**Visit note: supplier of handling axes to machine builders**

They want a ball screw slide sold without a motor: a table that a ball screw drives along a base. Builders of assembly machines bolt it into their own frames and add the servo they already stock, so everything needed to couple one must come with it.

- **Volume:** 5,000 a year.
- **Work:** stroke 400 mm, 1,000 mm/s, 200 N continuous thrust. Payload 40 kg level, 10 kg upright. A tool may press on the table's edge with 450 N.
- **Motor:** 200 W servo, 60 mm square, up to 130 mm long, 0.64 N m rated and 1.9 N m peak, run at up to 3,750 rpm. Pilot 50 mm, four M5 screws on a 70 mm circle, shaft 14 mm, 30 long. Some makes have other faces.
- **Room, motor included:** 660 mm long and 70 mm up to the load. Seen from the operator's end, with the drive at the far end, 40 mm to the left of the bolt pattern's centreline and 110 mm to the right.
- **Mass:** 4.5 kg at most without motor.
- **Existing frames:** eight M5 bolts put in from above, two rows 60 mm apart at 150 mm pitch, and two 5 mm pins 430 mm apart on the centreline.
- **Existing loads:** four M6 screws on 57 x 48 mm, and two 5 mm pins 48 mm apart across the table. Some loads reach out over the motor.
- **Accuracy:** back to a point within 0.02 mm from one side; lost motion 0.06 mm at most.
- **Surroundings:** two shifts, 5 to 40 °C, dust and small chips falling from above. Machines home gently against the end of travel. Some builders add magnetic position switches later.
- **Cost:** 280 euros to make, without motor.

We machine, cast and mould small automation parts. We have no gear hobber, and no form grinder for long profiles.

---

**What the brief loads the slide with**

- Rated thrust: 2π x 0.64 N m / 0.016 m = 251 N, or 201 N at 80 % efficiency. Peak torque gives about 750 N before losses; I size the thrust path for that.
- 450 N on the table's edge, 30 mm off centre, with ball rows 42.4 mm apart: the near side carries 450 x (30 + 21.2) / 42.4 = 543 N and the far side lifts with 93 N.

**Decisions**

1. **Motor beside the body, at the far end.** In line, the end housing, body and drive housing (11 + 530 + 26 mm) plus a 130 mm motor come to 697 mm, over the 660 allowed. Folded back on the right, the motor lies alongside the body. The slide is 595 mm long, 598.4 mm with the belt cover and its screws, and reaches 35 mm left and 97.5 mm right.

2. **Lead 16 mm.** 3,750 rpm x 16 mm / 60 = 1,000 mm/s. A lead of 8 reaches 500 mm/s; a lead of 24 leaves 134 N of thrust. The belt stage is therefore 1:1.

3. **A 12 mm screw, held at both ends.** Fixed at the drive end and supported at the free end over 545 mm, with a 10 mm root, it whirls at about 6,300 rpm. Without the free-end bearing, 446 mm would hang out of the nut at the far stop and whirl near 2,160 rpm. A pair of 10 x 26 x 8 angular contact bearings takes thrust both ways. The 8 x 16 x 5 support bearing has 1 mm to float; aluminium and steel differ by about 0.12 mm over 530 mm and 20 K.

4. **Guide built into the body.** The frame bolts go in from above, so between their heads there is 60 - 8.5 = 51.5 mm. Two bought rail guides with 20 mm carriages beside a 26 mm nut need 66 mm. Instead, four rows of 3.5 mm balls run between slim steel rails in body and table. The upper part is 48 mm wide, and rails as small inserts also serve the cost.

5. **Aluminium body.** About 1,300 mm² of section x 530 mm weighs 1.9 kg in 6063-T6. In steel it would weigh 5.4 kg, over the limit for the whole slide. One extrusion gives walls, ledges and switch grooves.

6. **Rails of hardened stainless 420, staked.** The aluminium is rolled over 30° bevels, so no screws weaken the small sections. We cannot form-grind both rails in the body, so tracks are ground on the single rail. Seats are held to 0.025 mm, the room between the tracks is gauged, and balls are picked 0.004 mm larger. Grades run in 0.002 mm steps over ±0.04 mm.

7. **Table tied to the nut by one ground stud.** A flanged nut would need screws and room at the table's end. The plain nut lies in a bore, and an 8 mm stud from above carries the thrust: 750 / (8 x 2.4) = 39 MPa in the nut. Lost motion adds up from 0.01 mm in the nut, 0.03 at the stud and an estimated 0.008 of wind-up; play in the belt's teeth comes on top.

8. **A steel band over the slot.** A bellows folded to an eighth of 400 mm takes 50 mm at each end, against 22 mm for a band holder; that leaves under 6 mm of the length allowed, and chips lodge in the folds. The band is 32 x 0.1 mm stainless 430, held down by magnet strips. It climbs 9.8 mm through the table. Its tightest curve, R45, stresses it to 200,000 x 0.1 / 90 = 222 MPa.

9. **Toothed belt, 5 mm pitch, 9 wide.** Two 22-tooth pulleys and a 49-tooth belt set 67.5 mm between shafts. Peak pull is 1.9 N m / 17.5 mm = 109 N. With no hobber, the teeth are round-bottomed grooves that an end mill can cut. Slots in the motor seat give 2.4 mm for tensioning.

10. **The motor's face on a separate flange.** Another make of motor then needs only another milled plate, not another casting. Four M5 x 12 screws come with the flange, as without them the builder could not fix the motor to it. Through a motor face up to 7 mm thick they hold in at least 5 mm of thread; 16 mm screws through a 6 mm face would stand 2 mm out of the 8 mm flange and strike the belt housing.

11. **A loose spacer for wide loads.** The motor's top lies at 60.5 mm and the table's at 60. A 3 mm plate lifts an overhanging load clear.

12. **Soft stops below the screw.** A urethane bumper at each end stands 3 mm high. The band holder has 3.25 mm before it meets a band clamp, so the bumper is solid first. Travel between stops is 406 mm.

**Making 5,000 a year**

- Body and table: extruded, sawn, milled, drilled and anodised. Rail grooves stay bare for staking. Rails: milled from bar, hardened, then ground in the tracks by an outside form grinder, as we have none for long profiles.
- End, drive and belt housings: die-cast A380 with draft, and 0.4 mm of stock on machined faces. Milling them from solid would cost far more cutting at this volume.
- Return caps and guides, band guide and band holders: moulded acetal. Bumpers: moulded TPU.
- Band clamps, table cover, spacer and belt cover: blanked sheet. Seal band: cut from strip.
- Retainer and pulleys: turned 6061-T6, then drilled or milled. Nut stud: turned 42CrMo4, ground.
- Bought: screw with matched nut, bearings, lock nut, balls, belt, magnets, dowels, key and screws.

**Cables**

The slide has none, save the brake's on one for upright use; the motor's go straight to its driver. Grooves in both upper walls take switches, and a magnet in each table flank trips them. Shallow ways in the drive housing lead the wires up. The end housing has an M4 earth thread.

**Assembly and service**

1. Stake the rails; fit magnets and dowels.
2. Push screw and nut into the table, press in the stud, set in the band guide, and fit filled return caps at one end.
3. Run the table into the body on a shim with its rows empty. Gauge the tracks, feed in greased balls and close the other end.
4. Fit the drive housing, bearing pair, lock nut and retainer, then the support bearing and end housing.
5. Lay the band, slide in the cover, and fit holders and clamps.
6. Fit key, screw pulley and belt housing.
7. The builder adds motor, flange, motor pulley, belt and cover.

Belt and motor come off without touching the slide. Dowels bring each bearing housing back to its place. The balls have no cage, so the table stays in the body during service.

**Check against the brief**

| Target | Verdict |
|---|---|
| Stroke 400 mm | Met: 406 between stops |
| 1,000 mm/s | Met at 3,750 rpm, about 60 % of whirling speed |
| 200 N thrust | 201 N by calculation at 80 % efficiency; no margin for guide and seal friction, so missed on these figures once they take over 1 N; to be tested. A shorter lead would cost speed, so the buyer must say whether a motor of higher rated torque, its peak held to 1.9 N m by the driver, or less thrust will do |
| 40 kg level | Met for thrust: about 5 m/s² at rated torque, before friction and rotor inertia |
| 10 kg upright | Missed for want of a brake: the thrust is enough, about 103 N with the table, but the load falls at power-off, and a brake in the motor lets go when the belt breaks or comes off. Before release, slides for upright use must get a spring-applied brake on the screw itself; its room, mass and cost are to be worked out |
| 450 N on the edge | Met for strength at the middle of the edge: 45 MPa in the table, which yields at about 170, and about 43 N a ball; stress at the table's corners, thinned to 1.5 mm by the band's ramps, to be worked out; corners and deflection to be tested |
| Motor and other makes | Partly met: the given face fits, and its four M5 screws are supplied. Missed for makes with other faces, which need their own flange; the buyer must say which of them need one in the kit |
| Length 660, load height 70 mm | Met: 598.4 with the belt cover, and 63 with spacer |
| 40 mm left, 110 right | Met: 35 and 97.5 |
| Mass 4.5 kg | Met: 3.6 kg with the loose parts |
| Frame and load patterns | Met: eight holes on 60 x 150 mm, pins 430 apart; four M6 on 57 x 48, pins 48 apart |
| Lost motion 0.06 mm | 0.048 by calculation, without play in the belt's teeth; as drawn that adds 4 x 0.04 x 16 / 110 = 0.02, so missed at about 0.07. The stud's tip must be ground to each nut's hole; to be tested |
| Return within 0.02 mm | To be tested |
| Two shifts, dust and chips | Guide life, sealing and the band's grip and bending fatigue to be tested |
| 5 to 40 °C | Met for expansion: 1 mm of float |
| Homing at the stop | Peak thrust puts 15 MPa in the post; bending of the end housing's 2.5 mm wall behind it to be calculated; to be tested |
| Later switches | Grooves and magnets fitted; switching to be tested |
| 280 euros | Not costed, which must be done before tooling; extrusion, castings, small steel inserts and blanked sheet serve it |

The model still lacks the brake on the screw for upright use, the flanges for other motor faces and the grinding of the stud's tip to each nut's hole.

Weak spots still open:

- The bumpers do not survive 40 kg arriving at full speed, which is 20 J; the buyer must say whether the driver's limits rule this out or stronger stops are needed.
- Grinding tracks before staking leaves accuracy to the seats and the ball grading. Seats within 0.025 mm can vary by more than the 0.004 preload; if gauging along the body shows it, they must be held closer.
- Bearing seats 0.05 mm off the nut's axis load the nut sideways near the stroke ends, by an estimated 150 N. The dowels' hole positions and play alone allow 0.06, so the nut's life must be worked out for the full offset.
- The builder has to line up the motor pulley by hand; the instructions must give the 19.5 mm from flange to outer face.

design.py (build123d, millimetres) builds the pieces and their assembly, and ends with product, the parts list, where each made piece names the folder of its shop programs. Its other words: bodies: what moves as one, the first standing still; joins: how the copies of a body hold; joints: a tree, each at 0 in the pose drawn; flexible: thin and springy; stops: copies that meet at the end of a range; couples: gears, screws, belts and cables; order: each copy with the way it comes from, and how far; show: about six seconds of the product at work; stands: false if it is held, hung or bolted down; mounted: what a wall, door or bench holds; beside: lies by the product; bends: pressed aside as the other moves; carries: the load of its use; yearly: how many are made in a year; spec: the ratings, loads, sizes and flows of such a product; drives: what moves each axis; tools: tool points with their payload; unit: two parts of one bought reducer or screw; tolerances: datums, sizes and fits that matter, by piece. Part 1 of 2:

FILE: design.py
"""Motorless ball screw slide, size 32, stroke 400, lead 16, with the motor seat on the right.

x runs from the free end to the drive end. Pieces that share the body's section keep its y and z.
"""
import math
from functools import cache

from build123d import *


# Main sizes
STROKE = 400
TRAVEL = STROKE + 6
LEAD = 16
AXIS_Z = 30  # height of the screw
END_L, BODY_L, DRIVE_L, BELT_L = 11, STROKE + 130, 26, 28
BODY_X = END_L
DRIVE_X = BODY_X + BODY_L
BELT_X = DRIVE_X + DRIVE_L
STOP_GAP = (BODY_L - TRAVEL) / 2  # from the body's end to the table's centre at its stop
TABLE_X = 268
STROKE_RANGE = [BODY_X + STOP_GAP - TABLE_X, DRIVE_X - STOP_GAP - TABLE_X]
PITCH = {3: 0.5, 4: 0.7, 5: 0.8, 6: 1.0, 8: 1.25}  # ISO metric coarse threads
CLEAR = {3: 3.4, 4: 4.5, 6: 6.6}  # ISO 273 clearance holes
LEAD_IN, SLIP = 0.3, 0.05  # chamfer at a mouth; play of a pilot

# Body
BASE_W, LEDGE_Z, UPPER_W, TOP_Z = 70, 30, 48, 46.8
SLOT_W, WALL_Y, FLOOR_Z = 23.4, 24, 8.8  # the room inside
RECESS = 0.5
SEAM_Y, SEAM_DEPTH = 26.4, 0.4  # seam along the foot of each upper wall; walls and base are one extrusion
SWITCH_Z, SWITCH_W, SWITCH_Y = 36.2, 4.8, 20.5  # groove for auto switches
STRIP_Y, STRIP_W, STRIP_T, STRIP_PLAY = 14.2, 2.6, 1.7, 0.2  # grooves for the magnet strips
MOUNT_D, MOUNT_Y, MOUNT_FIRST, MOUNT_PITCH, MOUNT_COUNT = 5.5, 30, 25, 150, 4  # for M5 bolts
MOUNT_HOLES = [(MOUNT_FIRST + k * MOUNT_PITCH, side * MOUNT_Y) for side in (-1, 1) for k in range(MOUNT_COUNT)]
PIN_D, PIN_SLOT, PIN_DEPTH = 5, 6, 5  # 5 H9 hole and slot for the buyer's dowels
BASE_PINS = (50, BODY_L - 50)
TIE_Y, TIE_LOW, TIE_HIGH = 27.5, 7.5, 24
END_SCREWS = [(TIE_Y, TIE_HIGH), (-TIE_Y, TIE_LOW)]
DRIVE_SCREWS = [(side * TIE_Y, z) for side in (-1, 1) for z in (TIE_LOW, TIE_HIGH)]
TIE_THREAD, TIE_DRILL = 10, 13
DOWEL_D, DOWEL_L, DOWEL_IN, DOWEL_HOLE = 3, 10, 6, 5  # ISO 2338 pins that set the bearing housings on the screw's axis
DOWEL_PRESS, DOWEL_PLAY = 0.02, 0.06  # reamed holes: tight in the body; in the housings just wide enough for the scatter of their spacing
DOWELS = [(side * 28.5, 13.5) for side in (-1, 1)]
CLOCK_DOWEL, CLOCK_PLAY = (-28, 35), 0.1  # keeps the belt housing level on its pilot

# Ball guide
BALL_D, BALLS = 3.5, 50  # balls in each of the four circuits
PRELOAD = 0.004  # the balls are picked from their grades so much larger than the gauged room between the tracks
GUIDE_Z, ROW_V, ROW_Y, RETURN_Y = 18, 2.5, 21.2, 13.7  # the rows lie ROW_V above and below GUIDE_Z
ROWS_Z = (GUIDE_Z - ROW_V, GUIDE_Z + ROW_V)
TRACK_R = 1.8
TRACK_SHIFT = (TRACK_R - (BALL_D - PRELOAD) / 2) * math.sin(math.radians(45))  # the balls bear at 45 degrees
MOUTH_R, MOUTH_L, CROWN, CROWN_L = 2, 1.5, 0.02, 7  # each track opens wider than the U-turn; on the table a crown eases the balls into their load
RETURN_D = 3.8
TURN_R, TURN_Y = (ROW_Y - RETURN_Y) / 2, (ROW_Y + RETURN_Y) / 2
BEVEL_ANGLE = 30  # the aluminium is staked over the rails' bevels
BEVEL = math.tan(math.radians(BEVEL_ANGLE))
BODY_RAIL_L, BODY_RAIL_H, BODY_RAIL_T, BODY_RAIL_Y, BODY_RAIL_LAND = BODY_L - 1, 6, 4.4, 25.8, 1.2
TABLE_RAIL_H, TABLE_RAIL_T, TABLE_RAIL_Y, TABLE_RAIL_LAND, TABLE_RAIL_WEB, TABLE_LIP_Y = 11.5, 3.6, 17.2, 2.4, 2.5, 20.2
CAP_SCREW, CAP_PEGS, CAP_T = (8.3, 13), [(15.6, 25.3), (12.7, 11.5)], 3
CAP_PEG_D, CAP_PEG_L, CAP_WALL, TURN_V = 2, 2, 1.35, 5
CAP_Y = WALL_Y - 0.5  # the caps run clear of the extruded wall

# Table
TABLE_L, TABLE_W, TABLE_TOP, TABLE_UNDER, TABLE_BOTTOM = 80, 60, 60, 47.8, 9.5
FLANK_Y, NECK_Y = 17.5, 10.7
CHANNEL_W, CHANNEL_Z = 35, 54.5
RAMP_X, RAMP_W, RAMP_ANGLE = 13, 34, 11
WORK_HOLES = [(x, y) for y in (-24, 24) for x in (-28.5, 28.5)]  # M6 for the load
WORK_THREAD, WORK_DRILL = 9.5, 11.2
TABLE_PIN_Y = 24
COVER_Z, COVER_T, COVER_LAP = 58, 0.8, 1  # the cover slides in grooves
NUT_D, NUT_L, NUT_BODY_L, NUT_CAP_D = 26, 54, 40, 23
NUT_STOP, NUT_STOP_D = NUT_BODY_L / 2 + 0.1, 24.2  # a shoulder stops the nut with its cross hole under the stud
STUD_D, STUD_IN, STUD_PRESS, STUD_PLAY = 8, 3, 0.02, 0.01  # 8 H7 in table and nut; the ground stud is tight in the one, g6 in the other
STUD_HEAD_D, STUD_HEAD, STUD_GAP = 9.5, 1.5, 0.3  # its head holds the tip off the floor of the nut's hole
STUD_Z, STUD_SEAT_Z = AXIS_Z + NUT_D / 2 - STUD_IN + STUD_GAP, CHANNEL_Z - STUD_GAP - STUD_HEAD
STUD_SINK_D, PULLER_THREAD, PULLER_DRILL = 10, 6, 8  # an M4 thread takes a puller
MAGNET_D, MAGNET_T, MAGNET_Z = 4, 2, 33
GUIDE_L, GUIDE_W, PEG_Y, PEG_D, PEG_L = 19, 30, 9, 3, 4  # band guide
HOLDER_L, HOLDER_Z, HOLDER_TOP, HOLDER_NOSE, HOLDER_WALL = 22, 48, 59.6, 57, 2
HOLDER_SCREWS, HOLDER_SINK = [(-23.5, 54), (23.5, 54)], 2.4
SHOE_X, SHOE_RIB, SHOE_RIBS, SHOE_PITCH = 11, 1.2, 4, 9  # ribs in the holder that lead the band round its foot curve
SMALL_THREAD, SMALL_DRILL = 6.3, 7.5  # M3 holes in the table's ends
SPACER_T = 3  # supplied loose: lifts a wide load over the motor

# Seal band
BAND_W, BAND_T, SHOE_GAP = 32, 0.1, 0.4  # hard-rolled strip, 220 MPa on the curves of guide and shoes
HUMP_Z, HUMP_R, FOOT_R = 56.6, 50, 45  # its way through the table
BAND_ENDS = (1, DRIVE_X + 10)
CLAMP_W, CLAMP_T, CLAMP_END, CLAMP_R, WASHER_T = 7.5, 1, 4, 1.5, 0.5
END_CLAMP_X, END_CLAMP_Y = -7, 18  # x from the face that meets the body; the bumper is solid before a band holder gets there
DRIVE_CLAMP_X, DRIVE_CLAMP_Y = 7, 23
CLAMP_THREAD, CLAMP_DRILL = 5.3, 6.5

# Die castings
STOCK = 0.4  # on faces that are machined
WALL, END_WALL, ROOT_R = 3.5, 2.5, 0.6
UNDER_Z, HOUSING_TOP, HOUSING_R = 0.5, 58.5, 2.5
HOUSING_H, HOUSING_Z = HOUSING_TOP - UNDER_Z, (HOUSING_TOP + UNDER_Z) / 2
POST_Z, POST_L, POST_D, POST_FOOT_D, POST_HOLE_D, POST_HOLE = 15, 19, 10, 11.6, 6, 7
BUMPER_D, BUMPER_H = POST_D, STOP_GAP - TABLE_L / 2 - POST_L
END_SINK_D, END_SINK, EARTH = 8.6, 3.4, (28.5, 7)
SLOPE_Z, SLOPE_L = 44, 11.5  # the cheeks clear the band holder through the whole height of the bumper
POCKET_L, POCKET_W, POCKET_R = 12, 56, 3.5
LEAD_WAY = 1.5  # depth of the ways from the switch grooves up into the pocket
DRIVE_WALL, BOSS_X, SHAFT_HOLE_D, HEAD_ROOM_D = 4, 22, 17, 9.8
BELT_SCREWS = [(y, z) for y in (-16, 16) for z in (7.5, 51.5)]
BELT_W, NECK_L, PAD_T, BELT_FLOOR, SEAT_FLOOR = 132.5, 5.5, 2.5, 4, 8.5
BELT_Y = BASE_W / 2 - BELT_W / 2
MOTOR_W = 60  # the buyer's servo motor, whose underside is level with those of the housings
SEAT_Y, SEAT_Z, SEAT_D, SEAT_SQUARE, SEAT_PLAY, PAD_W, PAD_H = -67, UNDER_Z + MOTOR_W / 2, 41, 40, 2.4, 56, 52
SEAT_SLOTS = [(SEAT_Y + a * SEAT_SQUARE / 2, SEAT_Z + b * SEAT_SQUARE / 2) for a in (-1, 1) for b in (-1, 1)]
SEAT_SLOT_W, WASHER_ROOM_D = 4.3, 12  # milled slots for M4 screws with ISO 7089 washers
COVER_SCREWS = [(y, z) for y in (-77, 30) for z in (5.5, 53.5)]
COVER_THREAD, COVER_DRILL, BELT_COVER_T = 6, 8, 1

# Screw, bearings and belt stage
SCREW_D, SCREW_L, SCREW_X = 12, STROKE + 185, 5.5
STARTS, RACE_R, RACE_DEPTH = 2, 1.3, 1  # grooves for the balls of the nut
NUT_PLAY = 0.01  # the most axial play of the nut, whose balls are matched to its screw
FIXED_BORE, FIXED_D, FIXED_W = 10, 26, 8  # angular contact bearing 7000
FIXED_X = DRIVE_X + DRIVE_WALL
SUPPORT_BORE, SUPPORT_D, SUPPORT_W, SUPPORT_SEAT = 8, 16, 5, 6  # deep groove bearing 688
LOCK_X, LOCK_L, SHAFT_D = FIXED_X + 2 * FIXED_W, 8, 8
RETAINER_D, RETAINER_BORE, RETAINER_L, RETAINER_SPIGOT, RETAINER_SINK = 44, 21.5, 8.5, 2.5, 3.3
RETAINER_SCREWS = [(a * 12, b * 12) for a in (-1, 1) for b in (-1, 1)]
SINK_D = 6  # for the head of an M3 cap screw
BELT_PITCH, BELT_TEETH, BELT_WIDTH, BELT_LAND, BELT_BACK = 5, 49, 9, 0.57, 1.17  # HTD 245-5M-9
BELT_TOOTH = [(0.58, 1.94), (1.07, 1.61), (1.44, 0.97), (1.8, 0)]
TEETH = 22
PITCH_R = TEETH * BELT_PITCH / (2 * math.pi)
CENTRES = (BELT_TEETH - TEETH) * BELT_PITCH / 2
TIP_R, GROOVE_DEPTH, GROOVE_R, GROOVE_FLARE = PITCH_R - BELT_LAND, 2.16, 1.5, 20  # HTD 5M
HUB_D, HUB_L, CROSS_SLIT, SLIT_W, PINCH_Z, PINCH_SEAT = 28, 9, 1, 2, 4, 4.5
RIM_D, RIM_T, FACE_W = 38, 2.5, 10
NOSE_D, NOSE_L, NOSE_SINK = 15, 1.5, 1.3  # the screw pulley stops on the lock nut, clear of the retainer and the thread's end
PULLEY_L, PULLEY_X = HUB_L + RIM_T + FACE_W, LOCK_X + LOCK_L + NOSE_L
MOTOR_SHAFT_D, PINCH_R = 14, 10.2
KEY_W, KEY_L, KEY_IN, KEY_OUT, KEY_X = 2, 10, 1.2, 1, PULLEY_X + HUB_L + 5  # DIN 6885 key and its keyways
FLANGE_W, FLANGE_T, FLANGE_R, PILOT_D, PILOT_DEPTH, MOTOR_PCD = 58, 8, 4, 50, 3.5, 70  # face of a 60 mm servo motor
BUTTON_D, BUTTON_H, BUTTON_KEY = 7.6, 2.2, 2.5  # ISO 7380 M4 head of the flange screws, low enough for the belt to run past it


# Helpers

def outline(corners):
    """A face from corners (u, v) or (u, v, radius), given counter-clockwise."""
    with BuildSketch() as face:
        Polygon(*[c[:2] for c in corners], align=None)
        for u, v, *radius in corners:
            if radius:
                fillet(face.vertices().sort_by_distance((u, v, 0))[0], radius[0])
    return face.sketch


def both_sides(half):
    """The corners of a symmetric outline from those of its right half."""
    return half + [(-u, *rest) for u, *rest in reversed(half)]


def oblong(y, z, width, height, radius):
    with BuildSketch() as face, Locations((y, z)):
        RectangleRounded(width, height, radius)
    return face.sketch


def disc(y, z, d, play=0):
    """A circle, or a slot that is longer by play along y."""
    with BuildSketch() as face, Locations((y, z)):
        SlotOverall(d + play, d) if play else Circle(d / 2)
    return face.sketch


def along_x(section, start, end, draft=0):
    """A section in y and z, extruded from x = start to x = end and narrowing by the draft."""
    with BuildPart() as prism:
        extrude(Plane.YZ.offset(start) * section, amount=abs(end - start), dir=(end - start, 0, 0), taper=draft)
    return prism.part


def on_face(x, way, places):
    """Places (y, z) on the face at x, with their z axis pointing along way * x."""
    return [Location((x, y, z), (0, 90 * way, 0)) for y, z in places]


def turned(half):
    """A solid of revolution about z from corners (radius, z)."""
    with BuildPart() as solid:
        with BuildSketch(Plane.XZ):
            add(outline(half))
        revolve(axis=Axis.Z)
    return solid.part


def bored(d, depth, lead=LEAD_IN):
    """The room of a hole with a chamfered mouth, down from z = 0."""
    return turned([(0, -depth), (d / 2, -depth), (d / 2, -lead), (d / 2 + lead, 0), (0, 0)])


def tapped(d, thread, drill):
    """The room of a blind thread with its core hole, down from z = 0."""
    core = (d - PITCH[d]) / 2
    return turned([(0, -drill), (core, -drill), (core, -thread), (d / 2, -thread), (d / 2, -LEAD_IN), (d / 2 + LEAD_IN, 0), (0, 0)])


# Body and guide

def body_section(staked):
    side, upper, slot, rail = BASE_W / 2, UPPER_W / 2, SLOT_W / 2, BODY_RAIL_H / 2
    low, high = SWITCH_Z - SWITCH_W / 2, SWITCH_Z + SWITCH_W / 2
    seat = [(WALL_Y, rail), (BODY_RAIL_Y, rail)]
    if staked:  # a rolled notch pushes the wall over the rail's bevel
        knee = BODY_RAIL_Y - BODY_RAIL_LAND
        seat = [(WALL_Y, rail + 1.5), (WALL_Y + 0.4, rail + 1.25), (WALL_Y, rail + 1),
                (WALL_Y, rail - (knee - WALL_Y) * BEVEL), (knee, rail), (BODY_RAIL_Y, rail)]
    return both_sides([
        (17, RECESS), (17 + RECESS, 0), (side, 0, 0.8), (side, 5), (side - RECESS, 5 + RECESS),
        (side - RECESS, 24 - RECESS), (side, 24), (side, LEDGE_Z, 1.5),
        (SEAM_Y + SEAM_DEPTH, LEDGE_Z), (SEAM_Y, LEDGE_Z - SEAM_DEPTH), (SEAM_Y - SEAM_DEPTH, LEDGE_Z), (upper, LEDGE_Z, 0.5),
        (upper, low + 0.2, 0.4), (22.3, low - 0.6, 1.2), (SWITCH_Y, low + 0.3, 0.6),
        (SWITCH_Y, high - 0.3, 0.6), (22.3, high + 0.6, 1.2), (upper, high - 0.2, 0.4), (upper, TOP_Z, 3.5),
        (STRIP_Y + STRIP_W / 2, TOP_Z), (STRIP_Y + STRIP_W / 2, TOP_Z - STRIP_T),
        (STRIP_Y - STRIP_W / 2, TOP_Z - STRIP_T), (STRIP_Y - STRIP_W / 2, TOP_Z),
        (slot, TOP_Z, 0.4), (slot, 43.7, 1), (FLANK_Y + 0.9, 37.5, 4), (FLANK_Y + 0.9, 28.4, 1), (WALL_Y, 24.8, 1.5),
        *[(y, GUIDE_Z + v) for y, v in seat], *[(y, GUIDE_Z - v) for y, v in reversed(seat)],
        (WALL_Y, 11.2, 1.5), (18.5, FLOOR_Z, 2)])


def make_body(staked=True):
    with BuildPart() as body:
        add(along_x(outline(body_section(staked)), 0, BODY_L))
        with Locations(*[(x, y, LEDGE_Z) for x, y in MOUNT_HOLES]):
            add(bored(MOUNT_D, LEDGE_Z), mode=Mode.SUBTRACT)
        with BuildSketch():  # dowel hole and slot in the underside
            with Locations((BASE_PINS[1], 0)):
                Circle(PIN_D / 2)
            with Locations((BASE_PINS[0], 0)):
                SlotOverall(PIN_SLOT, PIN_D)
        extrude(amount=RECESS + PIN_DEPTH, mode=Mode.SUBTRACT)
        with Locations(*on_face(0, -1, END_SCREWS), *on_face(BODY_L, 1, DRIVE_SCREWS)):
            add(tapped(4, TIE_THREAD, TIE_DRILL), mode=Mode.SUBTRACT)
        with Locations(*on_face(0, -1, DOWELS), *on_face(BODY_L, 1, DOWELS)):
            add(bored(DOWEL_D - DOWEL_PRESS, DOWEL_IN + 0.5), mode=Mode.SUBTRACT)
    return body.part


def rail_bar(height, thickness, land):
    """A rail's section before its tracks are cut: its back on v = 0, both front edges bevelled."""
    return outline(both_sides([(height / 2, 0), (height / 2, land), (height / 2 - (thickness - land) * BEVEL, thickness)]))


BODY_TRACK = (ROW_V + TRACK_SHIFT, BODY_RAIL_Y - ROW_Y + TRACK_SHIFT)  # a track's centre in its rail
TABLE_TRACK = (ROW_V - TRACK_SHIFT, ROW_Y - TABLE_RAIL_Y + TRACK_SHIFT)


def track_profile(length, crown=0):
    """Radius and x along a ball track, with a lead-in at each end and, if it has one, a crown behind it."""
    half = [(TRACK_R, length / 2 - CROWN_L)] * bool(crown) + [(TRACK_R + crown, length / 2 - MOUTH_L), (MOUTH_R, length / 2)]
    return [(r, -x) for r, x in reversed(half)] + half


BODY_PROFILE, TABLE_PROFILE = track_profile(BODY_RAIL_L), track_profile(TABLE_L, CROWN)


def track_room(profile):
    return turned([(0, profile[0][1]), *profile, (0, profile[-1][1])])


def sides(places):
    return [(side * y, z) for side in (-1, 1) for y, z in places]


def make_body_rail():
    with BuildPart() as rail:
        add(along_x(rail_bar(BODY_RAIL_H, BODY_RAIL_T, BODY_RAIL_LAND), -BODY_RAIL_L / 2, BODY_RAIL_L / 2))
        with Locations(*on_face(0, 1, sides([BODY_TRACK]))):
            add(track_room(BODY_PROFILE), mode=Mode.SUBTRACT)
    return rail.part


def make_table_rail():
    with BuildSketch() as section:
        add(rail_bar(TABLE_RAIL_H, TABLE_RAIL_T, TABLE_RAIL_LAND))
        with Locations((0, TABLE_RAIL_WEB)):  # room for the ridge of the body rail
            Rectangle(2 * TABLE_TRACK[0], TABLE_RAIL_T, align=(Align.CENTER, Align.MIN), mode=Mode.SUBTRACT)
    with BuildPart() as rail:
        add(along_x(section.sketch, -TABLE_L / 2, TABLE_L / 2))
        with Locations(*on_face(0, 1, sides([TABLE_TRACK]))):
            add(track_room(TABLE_PROFILE), mode=Mode.SUBTRACT)
    return rail.part


def half_turn(section):
    """A section (radius, height from the middle of the rows), swept half round the axis of a U-turn."""
    with BuildPart() as solid:
        with BuildSketch(Plane.YZ):
            add(section)
        revolve(axis=Axis((0, 0, 0), (0, 0, -1)), revolution_arc=180)
    return Pos(0, TURN_Y, GUIDE_Z) * solid.part


def turn_section(mode):
    """The core of a U-turn, with the two ball ways added or taken away."""
    with BuildSketch() as section:
        Polygon((0, -TURN_V - 0.3), (TURN_R, -TURN_V), (TURN_R, TURN_V), (0, TURN_V + 0.3), align=None)
        with Locations((TURN_R, -ROW_V), (TURN_R, ROW_V)):
            Circle(RETURN_D / 2, mode=mode)
    return section.sketch


def make_return_guide():  # the inside of both U-turns at one corner
    with BuildPart() as guide:
        add(half_turn(turn_section(Mode.SUBTRACT)))
    return guide.part


def return_cap_room():
    with BuildPart() as room:
        add(half_turn(turn_section(Mode.ADD)))
        add(along_x(oblong(TURN_Y, GUIDE_Z, 2.4, 2 * TURN_V + 1.9, 0.3), 0, 1.5, 3))  # clears the gate mark of the return guide
    return room.part


def make_return_cap_left():
    dome_r, dome_v = TURN_R + RETURN_D / 2 + CAP_WALL, TURN_V + CAP_WALL
    plate = [(5.5, 9.8, 1.5), (18.2, 9.8, 1), (CAP_Y + 2, 13), (CAP_Y + 2, 22.9), (17.4, 27.2, 1), (14, 27.2, 1),
             (11, 22.2, 3), (9.5, 17.5, 1.5), (5.5, 16.3, 1.5)]
    ridge = BODY_RAIL_Y - BODY_RAIL_T - 0.35
    notch = [(ridge, GUIDE_Z - 1), (ridge + 4, GUIDE_Z - 4), (ridge + 4, GUIDE_Z + 4), (ridge, GUIDE_Z + 1)]
    with BuildPart() as cap:
        add(along_x(outline(plate), 0, CAP_T, 1.5))
        add(half_turn(outline([(0, -dome_v), (dome_r, 0.4 - dome_v, 2.8), (dome_r, dome_v - 0.4, 2.8), (0, dome_v)])))
        add(along_x(oblong(CAP_Y - 15, GUIDE_Z, 30, 30, 1), 0, dome_r + 1, 1), mode=Mode.INTERSECT)
        add(along_x(outline(notch), 0, dome_r, -3), mode=Mode.SUBTRACT)  # follows the body rail, so that each U-turn scoops its balls from the tangent
        add(return_cap_room(), mode=Mode.SUBTRACT)
        add(along_x(disc(*CAP_SCREW, CLEAR[3]), CAP_T, 0, 1), mode=Mode.SUBTRACT)
        with Locations(*on_face(0, -1, CAP_PEGS)):
            peg = CAP_PEG_D / 2 - 0.05
            add(turned([(0, 0), (peg, 0), (peg, CAP_PEG_L - LEAD_IN), (peg - LEAD_IN, CAP_PEG_L), (0, CAP_PEG_L)]))
    return cap.part


def make_return_cap_right():
    with BuildPart() as cap:
        mirror(make_return_cap_left(), about=Plane.XZ)
    return cap.part


def ball_places():
    """x and y of the balls of one circuit on the left, from the table's centre."""
    half = TABLE_L + math.pi * TURN_R
    for k in range(BALLS):
        lap, s = divmod((k + 0.4) * 2 * half / BALLS, half)
        turn, way = max(s - TABLE_L, 0) / TURN_R, 1 - 2 * lap
        yield way * (min(s, TABLE_L) - TABLE_L / 2 + TURN_R * math.sin(turn)), TURN_Y + way * TURN_R * math.cos(turn)


BALL_PLACES = [(x, side * y, z) for side in (1, -1) for z in ROWS_Z for x, y in ball_places()]


# Table

def table_section(staked):
    side, channel, rail = TABLE_W / 2, CHANNEL_W / 2, TABLE_RAIL_H / 2
    seat = [(TABLE_LIP_Y, rail + 1.4, 0.5), (TABLE_LIP_Y, rail), (TABLE_RAIL_Y, rail)]
    if staked:  # the lips are rolled down onto the rail's bevels
        knee = TABLE_RAIL_Y + TABLE_RAIL_LAND
        drop = (TABLE_LIP_Y - knee) * BEVEL
        seat = [(TABLE_LIP_Y, rail + 1.35, 0.5), (TABLE_LIP_Y, rail - drop), (knee, rail), (TABLE_RAIL_Y, rail)]
    under, over = COVER_Z - 0.1, COVER_Z + COVER_T + 0.1
    return both_sides([
        (TABLE_RAIL_Y - 1, TABLE_BOTTOM, 1), *[(y, GUIDE_Z - v, *r) for y, v, *r in seat], *[(y, GUIDE_Z + v, *r) for y, v, *r in reversed(seat)],
        (FLANK_Y, 27.6, 1.5), (FLANK_Y, 37, 4), (NECK_Y, 43.3, 2), (NECK_Y, TABLE_UNDER, 1.2),
        (side, TABLE_UNDER, 0.6), (side, TABLE_TOP, 1.2), (channel, TABLE_TOP, 0.4),
        (channel, over), (channel + COVER_LAP, over), (channel + COVER_LAP, under), (channel, under), (channel, CHANNEL_Z, 0.5)])


RETURN_BORES = sides([(RETURN_Y, z) for z in ROWS_Z])


def make_table(staked=True):
    end = TABLE_L / 2
    with BuildPart() as table:
        add(along_x(outline(table_section(staked)), -end, end))
        with BuildSketch(Plane.XZ):  # ramps under the band
            Polygon((RAMP_X, CHANNEL_Z), (end, CHANNEL_Z - (end - RAMP_X) * math.tan(math.radians(RAMP_ANGLE))), (end, CHANNEL_Z), align=None)
            mirror(about=Plane.YZ)
        extrude(amount=RAMP_W / 2, both=True, mode=Mode.SUBTRACT)
        with Locations(*on_face(end, 1, [(0, AXIS_Z)])):  # seat of the ball nut
            Hole(NUT_STOP_D / 2, TABLE_L)
            add(bored(NUT_D, end + NUT_STOP, 0.5), mode=Mode.SUBTRACT)
        for way in (-1, 1):
            with Locations(*on_face(way * end, way, RETURN_BORES)):
                add(bored(RETURN_D, end, 0.15), mode=Mode.SUBTRACT)
            with Locations(*on_face(way * end, way, HOLDER_SCREWS + sides([CAP_SCREW]))):
                add(tapped(3, SMALL_THREAD, SMALL_DRILL), mode=Mode.SUBTRACT)
            with Locations(*on_face(way * end, way, sides(CAP_PEGS))):
                add(bored(CAP_PEG_D, CAP_PEG_L + 0.5, 0.15), mode=Mode.SUBTRACT)
            with Locations(Location((0, way * FLANK_Y, MAGNET_Z), (-90 * way, 0, 0))):
                Hole(MAGNET_D / 2 + 0.05, MAGNET_T)
        with Locations(*[(x, y, TABLE_TOP) for x, y in WORK_HOLES]):
            add(tapped(6, WORK_THREAD, WORK_DRILL), mode=Mode.SUBTRACT)
        with BuildSketch(Plane.XY.offset(TABLE_TOP)):
            with Locations((0, -TABLE_PIN_Y)):
                Circle(PIN_D / 2)
            with Locations((0, TABLE_PIN_Y)):
                SlotOverall(PIN_SLOT, PIN_D, rotation=90)
        extrude(amount=-PIN_DEPTH, mode=Mode.SUBTRACT)
        with Locations((0, 0, CHANNEL_Z)):  # seat of the nut stud
            Hole(STUD_SINK_D / 2, CHANNEL_Z - STUD_SEAT_Z)
        with Locations((0, 0, STUD_SEAT_Z)):
            add(bored(STUD_D, STUD_SEAT_Z - AXIS_Z), mode=Mode.SUBTRACT)
        with Locations((0, -PEG_Y, CHANNEL_Z), (0, PEG_Y, CHANNEL_Z)):
            add(bored(PEG_D, PEG_L + 0.5), mode=Mode.SUBTRACT)
    return table.part


STUD_SHANK = STUD_SEAT_Z - STUD_Z
STUD_L, STUD_NECK = STUD_SHANK + STUD_HEAD, (7.4, 1)  # the neck, across and long, is the run-out for the grinding wheel


def make_nut_stud():  # its tip on z = 0
    tip, shank, neck, head, c = (STUD_D - STUD_PLAY) / 2, (STUD_D + STUD_PRESS) / 2, STUD_NECK[0] / 2, STUD_HEAD_D / 2, LEAD_IN
    with BuildPart() as stud:
        add(turned([(0, 0), (tip - c, 0), (tip, c), (tip, STUD_IN), (shank, STUD_IN + c), (shank, STUD_SHANK - STUD_NECK[1]),
                    (neck, STUD_SHANK - STUD_NECK[1]), (neck, STUD_SHANK), (head, STUD_SHANK), (head, STUD_L - c), (head - c, STUD_L), (0, STUD_L)]))
        with Locations((0, 0, STUD_L)):
            add(tapped(4, PULLER_THREAD, PULLER_DRILL), mode=Mode.SUBTRACT)
    return stud.part


TABLE_SPACER = (TABLE_L, TABLE_W, 3)  # length, width, corner radius
SPACER_HOLES = WORK_HOLES + [(0, side * TABLE_PIN_Y) for side in (-1, 1)]  # the load's screws and dowels pass through


def make_table_spacer():  # supplied loose
    with BuildPart() as spacer:
        with BuildSketch():
            RectangleRounded(*TABLE_SPACER)
            with Locations(*SPACER_HOLES):
                Circle(CLEAR[6] / 2, mode=Mode.SUBTRACT)
        extrude(amount=SPACER_T)
    return spacer.part


TABLE_COVER = (TABLE_L - 0.4, CHANNEL_W + 2 * COVER_LAP - 0.4, 0.5)  # length, width, corner radius


def make_table_cover():
    with BuildPart() as cover:
        with BuildSketch():
            RectangleRounded(*TABLE_COVER)
        extrude(amount=COVER_T)
    return cover.part


def make_band_guide():
    crown = HUMP_Z - CHANNEL_Z
    with BuildPart() as guide:
        with BuildSketch():
            RectangleRounded(GUIDE_L, GUIDE_W, 2)
        extrude(amount=crown, taper=2)
        with BuildSketch(Plane.XZ), Locations((0, crown - HUMP_R)):
            Circle(HUMP_R)
        extrude(amount=GUIDE_W, both=True, mode=Mode.INTERSECT)
        with Locations((0, -PEG_Y), (0, PEG_Y)):
            peg = PEG_D / 2 - 0.1  # a slip fit: the band holds the guide down
            add(turned([(0, -PEG_L), (peg - LEAD_IN, -PEG_L), (peg, -PEG_L + 1), (peg, 0), (0, 0)]))
    return guide.part


def holder_room():
    """The tunnel for the band and the two cored ears, open downward."""
    nose, roof = HOLDER_L - HOLDER_WALL, HOLDER_TOP - HOLDER_WALL
    with BuildPart() as room:
        with BuildSketch(Plane.XY.offset(TOP_Z)), Locations((nose, 0)):
            RectangleRounded(nose + 4, RAMP_W, 1, align=(Align.MAX, Align.CENTER))
        extrude(amount=roof - TOP_Z, taper=3)
        with BuildSketch(Plane.XZ):
            Polygon((HOLDER_WALL, roof), (HOLDER_L, HOLDER_NOSE - HOLDER_WALL), (HOLDER_L, roof), align=None)
        extrude(amount=RAMP_W, both=True, mode=Mode.SUBTRACT)
        with BuildSketch(Plane.XY.offset(TOP_Z)), Locations(*[(HOLDER_WALL, y) for y, z in HOLDER_SCREWS]):
            RectangleRounded(nose - HOLDER_SINK - HOLDER_WALL, 9, 1, align=(Align.MIN, Align.CENTER))
        extrude(amount=roof - TOP_Z, taper=1)
    return room.part


def holder_screw_room():
    seat = HOLDER_L - HOLDER_SINK
    with BuildPart() as room:
        for y, z in HOLDER_SCREWS:
            add(along_x(disc(y, z, SINK_D + 0.4), HOLDER_L, seat, 2))
            add(along_x(disc(y, z, CLEAR[3] + 0.2), seat, 0, 0.5))
    return room.part


def holder_shoe():
    """Ribs and a wiper, whose underside is the foot curve of the band and runs out in a radius at each end."""
    foot, sole, front, roof = BAND_FOOT - TABLE_L / 2, TOP_Z + BAND_T + SHOE_GAP, HOLDER_L - 0.3, HOLDER_NOSE - HOLDER_WALL / 2
    with BuildSketch(Plane.XZ) as side:
        Polygon((SHOE_X, TOP_Z), (front, TOP_Z), (front + 0.2, roof), (SHOE_X - 1, roof + 1), align=None)
        with Locations((foot, sole + FOOT_R)):
            Circle(FOOT_R, mode=Mode.INTERSECT)
        fillet(side.vertices().sort_by(Axis.Y)[:2], 0.8)
    with BuildPart() as shoe:
        with BuildSketch(Plane.XY.offset(TOP_Z)):
            with GridLocations(0, SHOE_PITCH, 1, SHOE_RIBS):
                Rectangle(2 * HOLDER_L - 1, SHOE_RIB)
            with Locations((HOLDER_L, 0)):
                Rectangle(2 * HOLDER_WALL - 0.6, BAND_W)
        extrude(amount=HOLDER_TOP - TOP_Z, taper=-0.7)
        extrude(side.sketch, amount=RAMP_W, both=True, mode=Mode.INTERSECT)
    return shoe.part


def make_band_holder():
    side = TABLE_W / 2
    with BuildPart() as holder:
        for z, draft in ((HOLDER_Z, 0), (HOLDER_TOP, 0.12)):
            with BuildSketch(Plane.XY.offset(z)):
                add(outline([(draft, draft - side), (HOLDER_L - draft, draft - side, 3 - draft), (HOLDER_L - draft, side - draft, 3 - draft), (draft, side - draft)]))
        loft(ruled=True)
        fillet(holder.edges().group_by(Axis.Z)[-1].sort_by(Axis.X)[1:], 1.2)
        with BuildSketch(Plane.XZ):  # the middle falls toward the nose
            Polygon((HOLDER_WALL, HOLDER_TOP), (HOLDER_L, HOLDER_NOSE), (HOLDER_L, HOLDER_TOP), align=None)
        extrude(amount=CHANNEL_W / 2, both=True, mode=Mode.SUBTRACT)
        add(holder_room(), mode=Mode.SUBTRACT)
        add(holder_shoe())
        add(holder_screw_room(), mode=Mode.SUBTRACT)
    return holder.part


# Seal band

SLOPE = math.radians(RAMP_ANGLE)
BAND_RAMP = (HUMP_Z - TOP_Z - (HUMP_R + FOOT_R) * (1 - math.cos(SLOPE))) / math.sin(SLOPE)
BAND_FOOT = (HUMP_R + FOOT_R) * math.sin(SLOPE) + BAND_RAMP * math.cos(SLOPE)


def make_seal_band():  # x = 0 at the table's centre; a flat strip, whose elastic hump travels with the table but is drawn at one place
    with BuildPart() as band:
        with BuildSketch(Plane.XZ):
            with BuildLine():
                for lift in (0, BAND_T):
                    for way, end in zip((-1, 1), BAND_ENDS):
                        crest = (way * (HUMP_R + lift) * math.sin(SLOPE), HUMP_Z - HUMP_R + (HUMP_R + lift) * math.cos(SLOPE))
                        foot = (way * (BAND_FOOT - (FOOT_R - lift) * math.sin(SLOPE)), TOP_Z + FOOT_R - (FOOT_R - lift) * math.cos(SLOPE))
                        TangentArc((0, HUMP_Z + lift), crest, tangent=(way, 0))
                        Line(crest, foot)
                        TangentArc((way * BAND_FOOT, TOP_Z + lift), foot, tangent=(-way, 0))
                        Line((way * BAND_FOOT, TOP_Z + lift), (end - TABLE_X, TOP_Z + lift))
                for end in BAND_ENDS:
                    Line((end - TABLE_X, TOP_Z), (end - TABLE_X, TOP_Z + BAND_T))
            make_face()
        extrude(amount=BAND_W / 2, both=True)
    return band.part


def band_clamp(hole_y):
    with BuildPart() as clamp:
        with BuildSketch():
            RectangleRounded(CLAMP_W, 2 * (hole_y + CLAMP_END), CLAMP_R)
            with Locations((0, -hole_y), (0, hole_y)):
                Circle(CLEAR[3] / 2, mode=Mode.SUBTRACT)
        extrude(amount=CLAMP_T)
    return clamp.part


def make_short_band_clamp():
    return band_clamp(END_CLAMP_Y)


def make_long_band_clamp():
    return band_clamp(DRIVE_CLAMP_Y)


# Housings: x = 0 is the face that is bolted down

def post(foot, tip):
    """The cored post of a bumper, from x = foot to x = tip."""
    way, grow = math.copysign(1, tip), abs(tip - foot) * math.tan(math.radians(1.5))
    with BuildPart() as solid:
        add(along_x(disc(0, POST_Z, POST_D + 2 * grow), foot, tip, 1.5))
        add(along_x(disc(0, POST_Z, POST_HOLE_D - 0.4), tip, -way * 2, 2), mode=Mode.SUBTRACT)
    return solid.part


def floor_edges(builder, *levels):
    """The edges of the floors that lie across x at these levels."""
    return [edge for face in builder.faces().filter_by(Axis.X) for edge in face.edges() if round(face.center().X, 3) in levels]


def facing(way):
    """The stock that is milled off the face toward the body, around the post."""
    with BuildSketch() as face:
        add(oblong(0, HOUSING_Z, BASE_W + 2, HOUSING_H + 2, 1))
        add(disc(0, POST_Z, POST_FOOT_D), mode=Mode.SUBTRACT)
    return along_x(face.sketch, 0, way * (STOCK + 0.1))


@cache
def end_housing_room():
    side, ledge, floor, roof, neck = BASE_W / 2 - END_WALL, LEDGE_Z - END_WALL, UNDER_Z + END_WALL, TOP_Z - END_WALL, SWITCH_Y - 2.2
    upper = [(neck, ledge, 1), (neck, 38.3, 1.5), (15, 38.3, 1.5), (15, roof, 1.5)]
    left = [(25, floor, 1.5), (25, 18.5, 2), (21.5, 20.5, 2), (21.5, ledge, 1.5)] + upper
    right = [(21.5, floor, 1.5), (21.5, 11, 2), (25, 13, 2), (25, 17, 2), (side, 17, 1.5), (side, ledge, 1.5)] + upper
    with BuildPart() as room:
        add(along_x(outline(left + [(-y, *rest) for y, *rest in reversed(right)]), STOCK, END_WALL - END_L, 3))
        add(along_x(disc(30.5, 18.2, 3.8), STOCK, -6, 3))  # thins the wall between dowel and screw
    return room.part


def end_housing_casting():
    side, upper, floor = BASE_W / 2, UPPER_W / 2, END_WALL - END_L
    low, high = SWITCH_Z - SWITCH_W / 2 - 0.2, SWITCH_Z + SWITCH_W / 2 + 0.2
    rim = [(side, UNDER_Z, 1.8), (side, LEDGE_Z, 1.8), (upper, LEDGE_Z, 0.8), (upper, low, 1.2), (SWITCH_Y, low, 0.8),
           (SWITCH_Y, high, 0.8), (upper, high, 1.2), (upper, TOP_Z + 1.5 * STOCK, 2)]
    with BuildPart() as casting:
        add(along_x(outline(both_sides(rim)), STOCK, -END_L, 1.5))
        fillet(casting.edges().group_by(Axis.X)[0], 0.7)
        add(end_housing_room(), mode=Mode.SUBTRACT)
        add(along_x(disc(0, AXIS_Z, SUPPORT_D + 2 * END_WALL + 1), floor, STOCK, 2))  # bearing boss
        add(along_x(oblong(0, POST_Z - 2, 3.5, 22, 0.5), floor, -2, 3))  # rib under post and boss
        add(post(floor, POST_L))
        fillet(floor_edges(casting, floor), ROOT_R)
        add(along_x(disc(0, AXIS_Z, SUPPORT_D - 1), STOCK, floor, 3), mode=Mode.SUBTRACT)
        add(along_x(disc(*EARTH, 3.1), -END_L, -4, 3), mode=Mode.SUBTRACT)  # cored for the earth thread
        for y, z in END_SCREWS:
            add(along_x(disc(y, z, END_SINK_D + 0.4), -END_L, END_SINK - END_L, 3.5), mode=Mode.SUBTRACT)
            add(along_x(disc(y, z, CLEAR[4] - 0.4), END_SINK - END_L, STOCK, 3), mode=Mode.SUBTRACT)
        add(along_x(oblong(0, 19, 21, 9, 0.6), -END_L, 0.3 - END_L, 10), mode=Mode.SUBTRACT)  # name field
    return casting.part


def make_end_housing():
    with BuildPart() as housing:
        add(end_housing_casting())
        add(facing(1), mode=Mode.SUBTRACT)
        with Locations((0, 0, TOP_Z)):  # seat of the band
            Box(2 * END_L + 2, BASE_W, 2, align=(Align.CENTER, Align.CENTER, Align.MIN), mode=Mode.SUBTRACT)
        with Locations(*on_face(0, 1, [(0, AXIS_Z)])):
            add(bored(SUPPORT_D, SUPPORT_SEAT), mode=Mode.SUBTRACT)
        with Locations(*on_face(POST_L, 1, [(0, POST_Z)])):
            add(bored(POST_HOLE_D, POST_HOLE), mode=Mode.SUBTRACT)
        with Locations(*on_face(0, 1, END_SCREWS)):
            Hole(CLEAR[4] / 2, END_L)
        with Locations(*on_face(0, 1, [EARTH])):  # M4 earth thread
            add(bored(4, END_L), mode=Mode.SUBTRACT)
        with Locations(*on_face(0, 1, DOWELS)):
            add(bored(DOWEL_D + DOWEL_PLAY, DOWEL_HOLE), mode=Mode.SUBTRACT)
        with Locations((END_CLAMP_X, -END_CLAMP_Y, TOP_Z), (END_CLAMP_X, END_CLAMP_Y, TOP_Z)):
            add(tapped(3, CLAMP_THREAD, CLAMP_DRILL), mode=Mode.SUBTRACT)
    return housing.part


def housing_outline(inset=0):
    return oblong(0, HOUSING_Z, BASE_W - 2 * inset, HOUSING_H - 2 * inset, HOUSING_R - inset / 4)


@cache
def drive_housing_room():
    back, behind = DRIVE_L + STOCK, POCKET_L + 3
    with BuildPart() as room:
        add(along_x(housing_outline(WALL), back, DRIVE_WALL, 2))
        for y, z in DRIVE_SCREWS:
            add(along_x(disc(y, z, HEAD_ROOM_D), back, DRIVE_WALL, 1.5))
        add(along_x(oblong(0, TOP_Z + 11.5, BASE_W + 4, 30, 1), DRIVE_WALL, behind, 3), mode=Mode.SUBTRACT)  # wall under and behind the pocket
        add(along_x(disc(0, AXIS_Z, FIXED_D + 7), DRIVE_WALL, BOSS_X, 2), mode=Mode.SUBTRACT)
        for y, z in RETAINER_SCREWS:
            add(along_x(disc(y, AXIS_Z + z, 7.6), DRIVE_WALL, BOSS_X, 2), mode=Mode.SUBTRACT)
        for y, z in BELT_SCREWS:
            add(along_x(oblong(y, z + math.copysign(2, z - AXIS_Z), 8.6, 12.6, 4.2), DRIVE_WALL, back, 1.5), mode=Mode.SUBTRACT)
        for y in (-DRIVE_CLAMP_Y, DRIVE_CLAMP_Y):
            add(along_x(oblong(y, TOP_Z - 3, 7, 10, 3), DRIVE_WALL, DRIVE_CLAMP_X + 4, 3), mode=Mode.SUBTRACT)
        add(along_x(oblong(CLOCK_DOWEL[0] - 2.5, CLOCK_DOWEL[1], 12, 7, 3.4), DRIVE_WALL, back, 1.5), mode=Mode.SUBTRACT)
        fillet(floor_edges(room, DRIVE_WALL), ROOT_R)
        add(along_x(disc(0, AXIS_Z, FIXED_D - 0.6), BOSS_X, DRIVE_WALL + STOCK, 2.3))
    return room.part


def clamp_pocket(stock):
    with BuildPart() as pocket:
        with BuildSketch(Plane.XY.offset(TOP_Z + stock)):
            RectangleRounded(2 * (POCKET_L - stock), POCKET_W - 2 * stock, POCKET_R)
        extrude(amount=HOUSING_TOP - TOP_Z)
    return pocket.part


def drive_housing_casting():
    back, steep = DRIVE_L + STOCK, (HOUSING_TOP - SLOPE_Z) / SLOPE_L
    with BuildPart() as casting:
        add(along_x(housing_outline(), back, -STOCK, 1))
        with BuildSketch(Plane.XZ):  # the front slopes back
            Polygon((-1, SLOPE_Z - steep), (SLOPE_L + 1, HOUSING_TOP + steep), (-1, HOUSING_TOP + steep), align=None)
        extrude(amount=BASE_W, both=True, mode=Mode.SUBTRACT)
        fillet([e for e in casting.edges() if e.bounding_box().max.X < SLOPE_L + 0.5], 1.5)
        add(along_x(oblong(0, TOP_Z + STOCK - 3, UPPER_W, 6.6, 1), 3, -STOCK, 3))  # sill that closes the slot under the band
        cored = along_x(oblong(0, TOP_Z + STOCK + 10, POCKET_W - 1, 20, 1.5), -STOCK, POCKET_L, 3)
        add(cored & clamp_pocket(STOCK), mode=Mode.SUBTRACT)
        for side in (-1, 1):
            way = oblong(side * (UPPER_W + POCKET_W - 1) / 4, LEDGE_Z + 10.5, (POCKET_W - 1 - UPPER_W) / 2, 20, 0.8)
            add(along_x(way, -STOCK, LEAD_WAY, 5), mode=Mode.SUBTRACT)
        add(drive_housing_room(), mode=Mode.SUBTRACT)
        add(post(0, -POST_L))
        add(along_x(disc(0, POST_Z, POST_HOLE_D - 0.4), -POST_L, 2, 2), mode=Mode.SUBTRACT)
        add(along_x(disc(0, AXIS_Z, SHAFT_HOLE_D), -STOCK, DRIVE_WALL + STOCK, 4.5), mode=Mode.SUBTRACT)
    return casting.part


def make_drive_housing():
    with BuildPart() as housing:
        add(drive_housing_casting())
        add(facing(-1), mode=Mode.SUBTRACT)
        split(bisect_by=Plane.YZ.offset(DRIVE_L), keep=Keep.BOTTOM)
        add(clamp_pocket(0), mode=Mode.SUBTRACT)
        with Locations(*on_face(BOSS_X, 1, [(0, AXIS_Z)])):
            add(bored(FIXED_D, BOSS_X - DRIVE_WALL, 0.5), mode=Mode.SUBTRACT)
        with Locations(*on_face(BOSS_X, 1, [(y, AXIS_Z + z) for y, z in RETAINER_SCREWS])):
            add(tapped(3, TIE_THREAD, TIE_DRILL), mode=Mode.SUBTRACT)
        with Locations(*on_face(DRIVE_L, 1, BELT_SCREWS)):
            add(tapped(4, TIE_THREAD, TIE_DRILL - 1.5), mode=Mode.SUBTRACT)
        with Locations(*on_face(-POST_L, -1, [(0, POST_Z)])):
            add(bored(POST_HOLE_D, POST_HOLE), mode=Mode.SUBTRACT)
        with Locations(*on_face(0, -1, DRIVE_SCREWS)):
            Hole(CLEAR[4] / 2, DRIVE_WALL)
        with Locations(*on_face(0, -1, DOWELS)):
            add(bored(DOWEL_D + DOWEL_PLAY, DRIVE_WALL), mode=Mode.SUBTRACT)
        with Locations(*on_face(DRIVE_L, 1, [CLOCK_DOWEL])):
            add(bored(DOWEL_D - DOWEL_PRESS, DOWEL_IN + 0.5), mode=Mode.SUBTRACT)
        with Locations((DRIVE_CLAMP_X, -DRIVE_CLAMP_Y, TOP_Z), (DRIVE_CLAMP_X, DRIVE_CLAMP_Y, TOP_Z)):
            add(tapped(3, CLAMP_THREAD, CLAMP_DRILL), mode=Mode.SUBTRACT)
    return housing.part


def belt_outline(inset=0):
    return oblong(BELT_Y, HOUSING_Z, BELT_W - 2 * inset, HOUSING_H - 2 * inset, HOUSING_R - inset / 4)


@cache
def belt_housing_room():
    back = BELT_L + STOCK
    with BuildPart() as room:
        add(along_x(belt_outline(WALL), back, SEAT_FLOOR, 2))
        add(along_x(housing_outline(WALL), back, BELT_FLOOR, 2))
        for y, z in BELT_SCREWS:
            add(along_x(disc(y, z, HEAD_ROOM_D), back, BELT_FLOOR, 1.5))
        for y, z in SEAT_SLOTS:  # room for the washers of the flange screws
            add(along_x(disc(y, z, WASHER_ROOM_D, SEAT_PLAY), back, SEAT_FLOOR, 1.5))
        for y, z in COVER_SCREWS:
            add(along_x(oblong(y + (y > 0), z + math.copysign(1.5, z - AXIS_Z), 7.6 + 2 * (y > 0), 10.6, 3.7), BELT_FLOOR, back, 1.5), mode=Mode.SUBTRACT)
        fillet(floor_edges(room, BELT_FLOOR, SEAT_FLOOR), ROOT_R)
    return room.part


def belt_housing_casting():
    back, face, floor, half = BELT_L + STOCK, NECK_L - PAD_T - STOCK, SEAT_FLOOR, PAD_W / 2
    outer, top = SEAT_Y - half, PAD_H / 2
    with BuildSketch() as pad:  # the motor seat, relieved on three sides
        add(oblong(SEAT_Y, SEAT_Z, PAD_W, PAD_H, 4.5))
        with Locations((SEAT_Y, SEAT_Z + top), (SEAT_Y, SEAT_Z - top)):
            RectangleRounded(24, 5, 1, mode=Mode.SUBTRACT)
        with Locations((outer, SEAT_Z)):
            RectangleRounded(9.6, 29, 1, mode=Mode.SUBTRACT)
    with BuildPart() as casting:
        add(along_x(belt_outline(), back, NECK_L, 1))
        fillet(floor_edges(casting, NECK_L), 1.2)
        add(along_x(housing_outline(), back, -STOCK, 1))
        add(along_x(pad.sketch, NECK_L, face, 5))
        add(belt_housing_room(), mode=Mode.SUBTRACT)
        add(along_x(disc(SEAT_Y, SEAT_Z, SEAT_D + 0.6, SEAT_PLAY / 2), face, floor, 4), mode=Mode.SUBTRACT)
        for y, z in SEAT_SLOTS:
            add(along_x(disc(y, z, SEAT_SLOT_W - STOCK, SEAT_PLAY), face, floor, 4), mode=Mode.SUBTRACT)
        for z in (SEAT_Z - 11, SEAT_Z + 11):  # windows beside the seat
            add(along_x(oblong(outer + 2.7, z, 3.6, 6, 0.8), NECK_L, floor, 5), mode=Mode.SUBTRACT)
        add(along_x(disc(0, AXIS_Z, RETAINER_D - 0.5), -STOCK, BELT_FLOOR, 5), mode=Mode.SUBTRACT)
    return casting.part

def make_belt_housing():
    with BuildPart() as housing:
        add(belt_housing_casting())
        split(bisect_by=Plane.YZ, keep=Keep.TOP)
        split(bisect_by=Plane.YZ.offset(BELT_L), keep=Keep.BOTTOM)
        add(along_x(oblong(SEAT_Y, HOUSING_Z, PAD_W + 2, HOUSING_H, 1), 0, NECK_L - PAD_T), mode=Mode.SUBTRACT)
        with Locations(*on_face(0, -1, [(0, AXIS_Z)])):  # sits on the bearing retainer
            add(bored(RETAINER_D, BELT_FLOOR), mode=Mode.SUBTRACT)
        with Locations(*on_face(0, -1, BELT_SCREWS)):
            Hole(CLEAR[4] / 2, BELT_FLOOR)
        with Locations(*on_face(0, -1, [CLOCK_DOWEL])):
            add(bored(DOWEL_D + CLOCK_PLAY, BELT_FLOOR), mode=Mode.SUBTRACT)
        for y, z in SEAT_SLOTS:
            add(along_x(disc(y, z, SEAT_SLOT_W, SEAT_PLAY), 0, SEAT_FLOOR), mode=Mode.SUBTRACT)
        with Locations(*on_face(BELT_L, 1, COVER_SCREWS)):
            add(tapped(3, COVER_THREAD, COVER_DRILL), mode=Mode.SUBTRACT)
    return housing.part


def make_bumper():  # a full face toward the table; the shank is cored, so that its barb gives
    head, shank, end = BUMPER_D / 2, POST_HOLE_D / 2 + 0.1, 1 - POST_HOLE
    barb = [(shank - 0.6, end), (shank + 0.15, end + 2), (shank - 0.05, end + 2.5)]
    return turned([(0, -0.5), (1.2, -0.5), (1.4, end), *barb, (shank, 0), (head, 0), (head - 0.1, BUMPER_H, 0.4), (0, BUMPER_H)])


# Bearing retainer and belt stage

def make_bearing_retainer():
    bore, spigot, rim, c = RETAINER_BORE / 2, (FIXED_D - SLIP) / 2, (RETAINER_D - SLIP) / 2, LEAD_IN
    with BuildPart() as retainer:
        add(turned([(bore, 0), (spigot - c, 0), (spigot, c), (spigot, RETAINER_SPIGOT), (rim, RETAINER_SPIGOT),
                    (rim, RETAINER_L - c), (rim - c, RETAINER_L), (bore, RETAINER_L)]))
        with Locations(*[(u, v, RETAINER_L) for u, v in RETAINER_SCREWS]):
            CounterBoreHole(CLEAR[3] / 2, SINK_D / 2, RETAINER_SINK)
    return retainer.part


GROOVE_CENTRE = TIP_R - GROOVE_DEPTH + GROOVE_R


def pulley(bore, rim_z, teeth_z, nose=0):
    """A toothed pulley with one rim and a slit clamp hub; the hub's end lies on z = 0, and a nose may stand out from it."""
    flare = math.radians(GROOVE_FLARE)
    apex, out = GROOVE_CENTRE - GROOVE_R / math.sin(flare), TIP_R + 1
    spread = (out - apex) * math.tan(flare)
    groove = outline([(apex, 0, GROOVE_R), (out, -spread), (out, spread)])
    low = (Align.CENTER, Align.CENTER, Align.MIN)
    with BuildPart() as wheel:
        Cylinder(HUB_D / 2, HUB_L, align=low)
        with Locations((0, 0, -nose)):
            Cylinder(NOSE_D / 2, nose + HUB_L, align=low)
        with Locations((0, 0, rim_z)):
            Cylinder(RIM_D / 2, RIM_T, align=low)
        with BuildSketch(Plane.XY.offset(teeth_z)):  # round-bottomed grooves for the end mill
            Circle(TIP_R)
            with PolarLocations(0, TEETH):
                add(groove, mode=Mode.SUBTRACT)
        extrude(amount=FACE_W)
        with Locations(Location((0, 0, -nose), (180, 0, 0))):
            add(bored(bore, nose + PULLEY_L, NOSE_SINK if nose else LEAD_IN), mode=Mode.SUBTRACT)
        with Locations((0, 0, -nose)):
            Box(HUB_D, SLIT_W, nose + HUB_L, align=(Align.MIN, Align.CENTER, Align.MIN), mode=Mode.SUBTRACT)
        with Locations((0, -SLIT_W / 2, HUB_L - CROSS_SLIT)):  # frees one jaw of the hub
            Box(2 * HUB_D, HUB_D, CROSS_SLIT, align=(Align.CENTER, Align.MIN, Align.MIN), mode=Mode.SUBTRACT)
        with Locations(Location((PINCH_R, HUB_D / 2, PINCH_Z), (-90, 0, 0))):
            CounterBoreHole(CLEAR[3] / 2, SINK_D / 2, HUB_D / 2 - PINCH_SEAT, HUB_D / 2)
            Hole(1.5, HUB_D)
    return wheel.part


def make_screw_pulley():  # the belt is hung over its outer rim before the motor is fitted
    with BuildPart() as wheel:
        add(pulley(SHAFT_D, HUB_L + FACE_W, HUB_L, NOSE_L))
        with Locations((0, 0, -NOSE_L)):  # keyway, in line with the slit
            Box(SHAFT_D / 2 + KEY_OUT, KEY_W, NOSE_L + PULLEY_L, align=(Align.MIN, Align.CENTER, Align.MIN), mode=Mode.SUBTRACT)
    return wheel.part


def make_motor_pulley():  # supplied loose; its rim lies on the motor's side, so that the teeth slide into the belt
    return pulley(MOTOR_SHAFT_D, HUB_L, HUB_L + RIM_T)


FLANGE_SCREWS = [(y - SEAT_Y, z - SEAT_Z) for y, z in SEAT_SLOTS]
MOTOR_SCREWS = [(a * MOTOR_PCD / math.sqrt(8), b * MOTOR_PCD / math.sqrt(8)) for a in (-1, 1) for b in (-1, 1)]


def make_motor_flange():  # supplied loose
    with BuildPart() as flange:
        with BuildSketch():
            RectangleRounded(FLANGE_W, FLANGE_W, FLANGE_R)
            Circle(SEAT_D / 2, mode=Mode.SUBTRACT)
        extrude(amount=FLANGE_T)
        with Locations((0, 0, FLANGE_T)):
            add(bored(PILOT_D, PILOT_DEPTH), mode=Mode.SUBTRACT)
        for d, places in ((4, FLANGE_SCREWS), (5, MOTOR_SCREWS)):
            with Locations(*[(u, v, FLANGE_T) for u, v in places]):
                add(bored(d, FLANGE_T), mode=Mode.SUBTRACT)
    return flange.part


BELT_COVER = (BELT_W - 1, HOUSING_H - 1, HOUSING_R)
BELT_COVER_HOLES = [(y - BELT_Y, z - HOUSING_Z) for y, z in COVER_SCREWS]


def make_belt_cover():  # supplied loose
    with BuildPart() as cover:
        with BuildSketch():
            RectangleRounded(*BELT_COVER)
            with Locations(*BELT_COVER_HOLES):
                Circle(CLEAR[3] / 2, mode=Mode.SUBTRACT)
        extrude(amount=BELT_COVER_T)
    return cover.part


# Bought parts

def make_timing_belt():  # supplied loose
    def point(s, inside):
        lap, s = divmod(s, BELT_TEETH * BELT_PITCH / 2)
        turn, way, r = max(s - CENTRES, 0) / PITCH_R, 1 - 2 * lap, PITCH_R - BELT_LAND - inside
        return way * (min(s, CENTRES) - CENTRES / 2 + r * math.sin(turn)), -way * r * math.cos(turn)

    tooth = [(-u, h) for u, h in reversed(BELT_TOOTH)] + BELT_TOOTH
    with BuildPart() as belt:
        with BuildSketch():
            SlotCenterToCenter(CENTRES, 2 * (PITCH_R + BELT_BACK))
            Polygon(*[point((k + 0.5) * BELT_PITCH + u, h) for k in range(BELT_TEETH) for u, h in tooth], align=None, mode=Mode.SUBTRACT)
        extrude(amount=BELT_WIDTH)
    return belt.part


SHOULDERS = (BODY_X - SCREW_X, FIXED_X - SCREW_X)  # along the screw, from its free end
LOCK_THREAD = (LOCK_X - SCREW_X - 1, LOCK_X + LOCK_L - SCREW_X + 0.5)


def make_pulley_key():  # DIN 6885 A
    with BuildPart() as key:
        with BuildSketch():
            SlotOverall(KEY_L, KEY_W)
        extrude(amount=KEY_W)
    return key.part


def make_ball_screw():
    a, b = SHOULDERS
    c, r, pitch = LOCK_THREAD[1], SCREW_D / 2, LEAD / STARTS
    journal = (SUPPORT_BORE + 0.005) / 2  # k5, for the support bearing
    with BuildPart() as groove:
        with BuildLine():
            Helix(LEAD, LEAD, r)
        with BuildSketch(Plane.XZ), Locations((r + RACE_R - RACE_DEPTH, 0)):
            Circle(RACE_R)
        sweep(is_frenet=True)
    with BuildPart() as screw:
        add(turned([(0, 0), (journal - 0.4, 0), (journal, 0.4), (journal, a), (r - 1, a), (r, a + 1), (r, b),
                    (FIXED_BORE / 2, b), (FIXED_BORE / 2, c - 0.6), (FIXED_BORE / 2 - 0.6, c), (SHAFT_D / 2, c),
                    (SHAFT_D / 2, SCREW_L - 0.5), (SHAFT_D / 2 - 0.5, SCREW_L), (0, SCREW_L)]))
        with Locations(*[Location((0, 0, a + k * pitch), (0, 0, 90)) for k in range(1, int((b - a - LEAD) / pitch))]):
            add(groove.part, mode=Mode.SUBTRACT)
        with Locations(Location((SHAFT_D / 2 - KEY_IN, 0, KEY_X - SCREW_X), (0, 90, 0))):
            add(make_pulley_key(), mode=Mode.SUBTRACT)
    return screw.part


def make_ball_nut():
    bore, r, cap, step, end = SCREW_D / 2 + 0.2, (NUT_D - 0.01) / 2, NUT_CAP_D / 2, NUT_BODY_L / 2, NUT_L / 2  # its body is g6
    half = [(cap, step), (cap, end, 0.8), (bore + 2, end), (bore + 2, end - 1), (bore, end - 1)]  # end cap and wiper
    half = [(r, step - LEAD_IN), (r - LEAD_IN, step)] + half
    with BuildPart() as nut:
        add(turned(half + [(u, -v, *rest) for u, v, *rest in reversed(half)]))
        with Locations(Location((-NUT_D / 2, 0, 0), (0, -90, 0))):
            Hole(STUD_D / 2, STUD_IN)
    return nut.part


def inner_ring(bore, outside, width):
    c = 0.2
    return turned([(bore / 2 + c, 0), (outside / 2, 0), (outside / 2, width), (bore / 2 + c, width), (bore / 2, width - c), (bore / 2, c)])
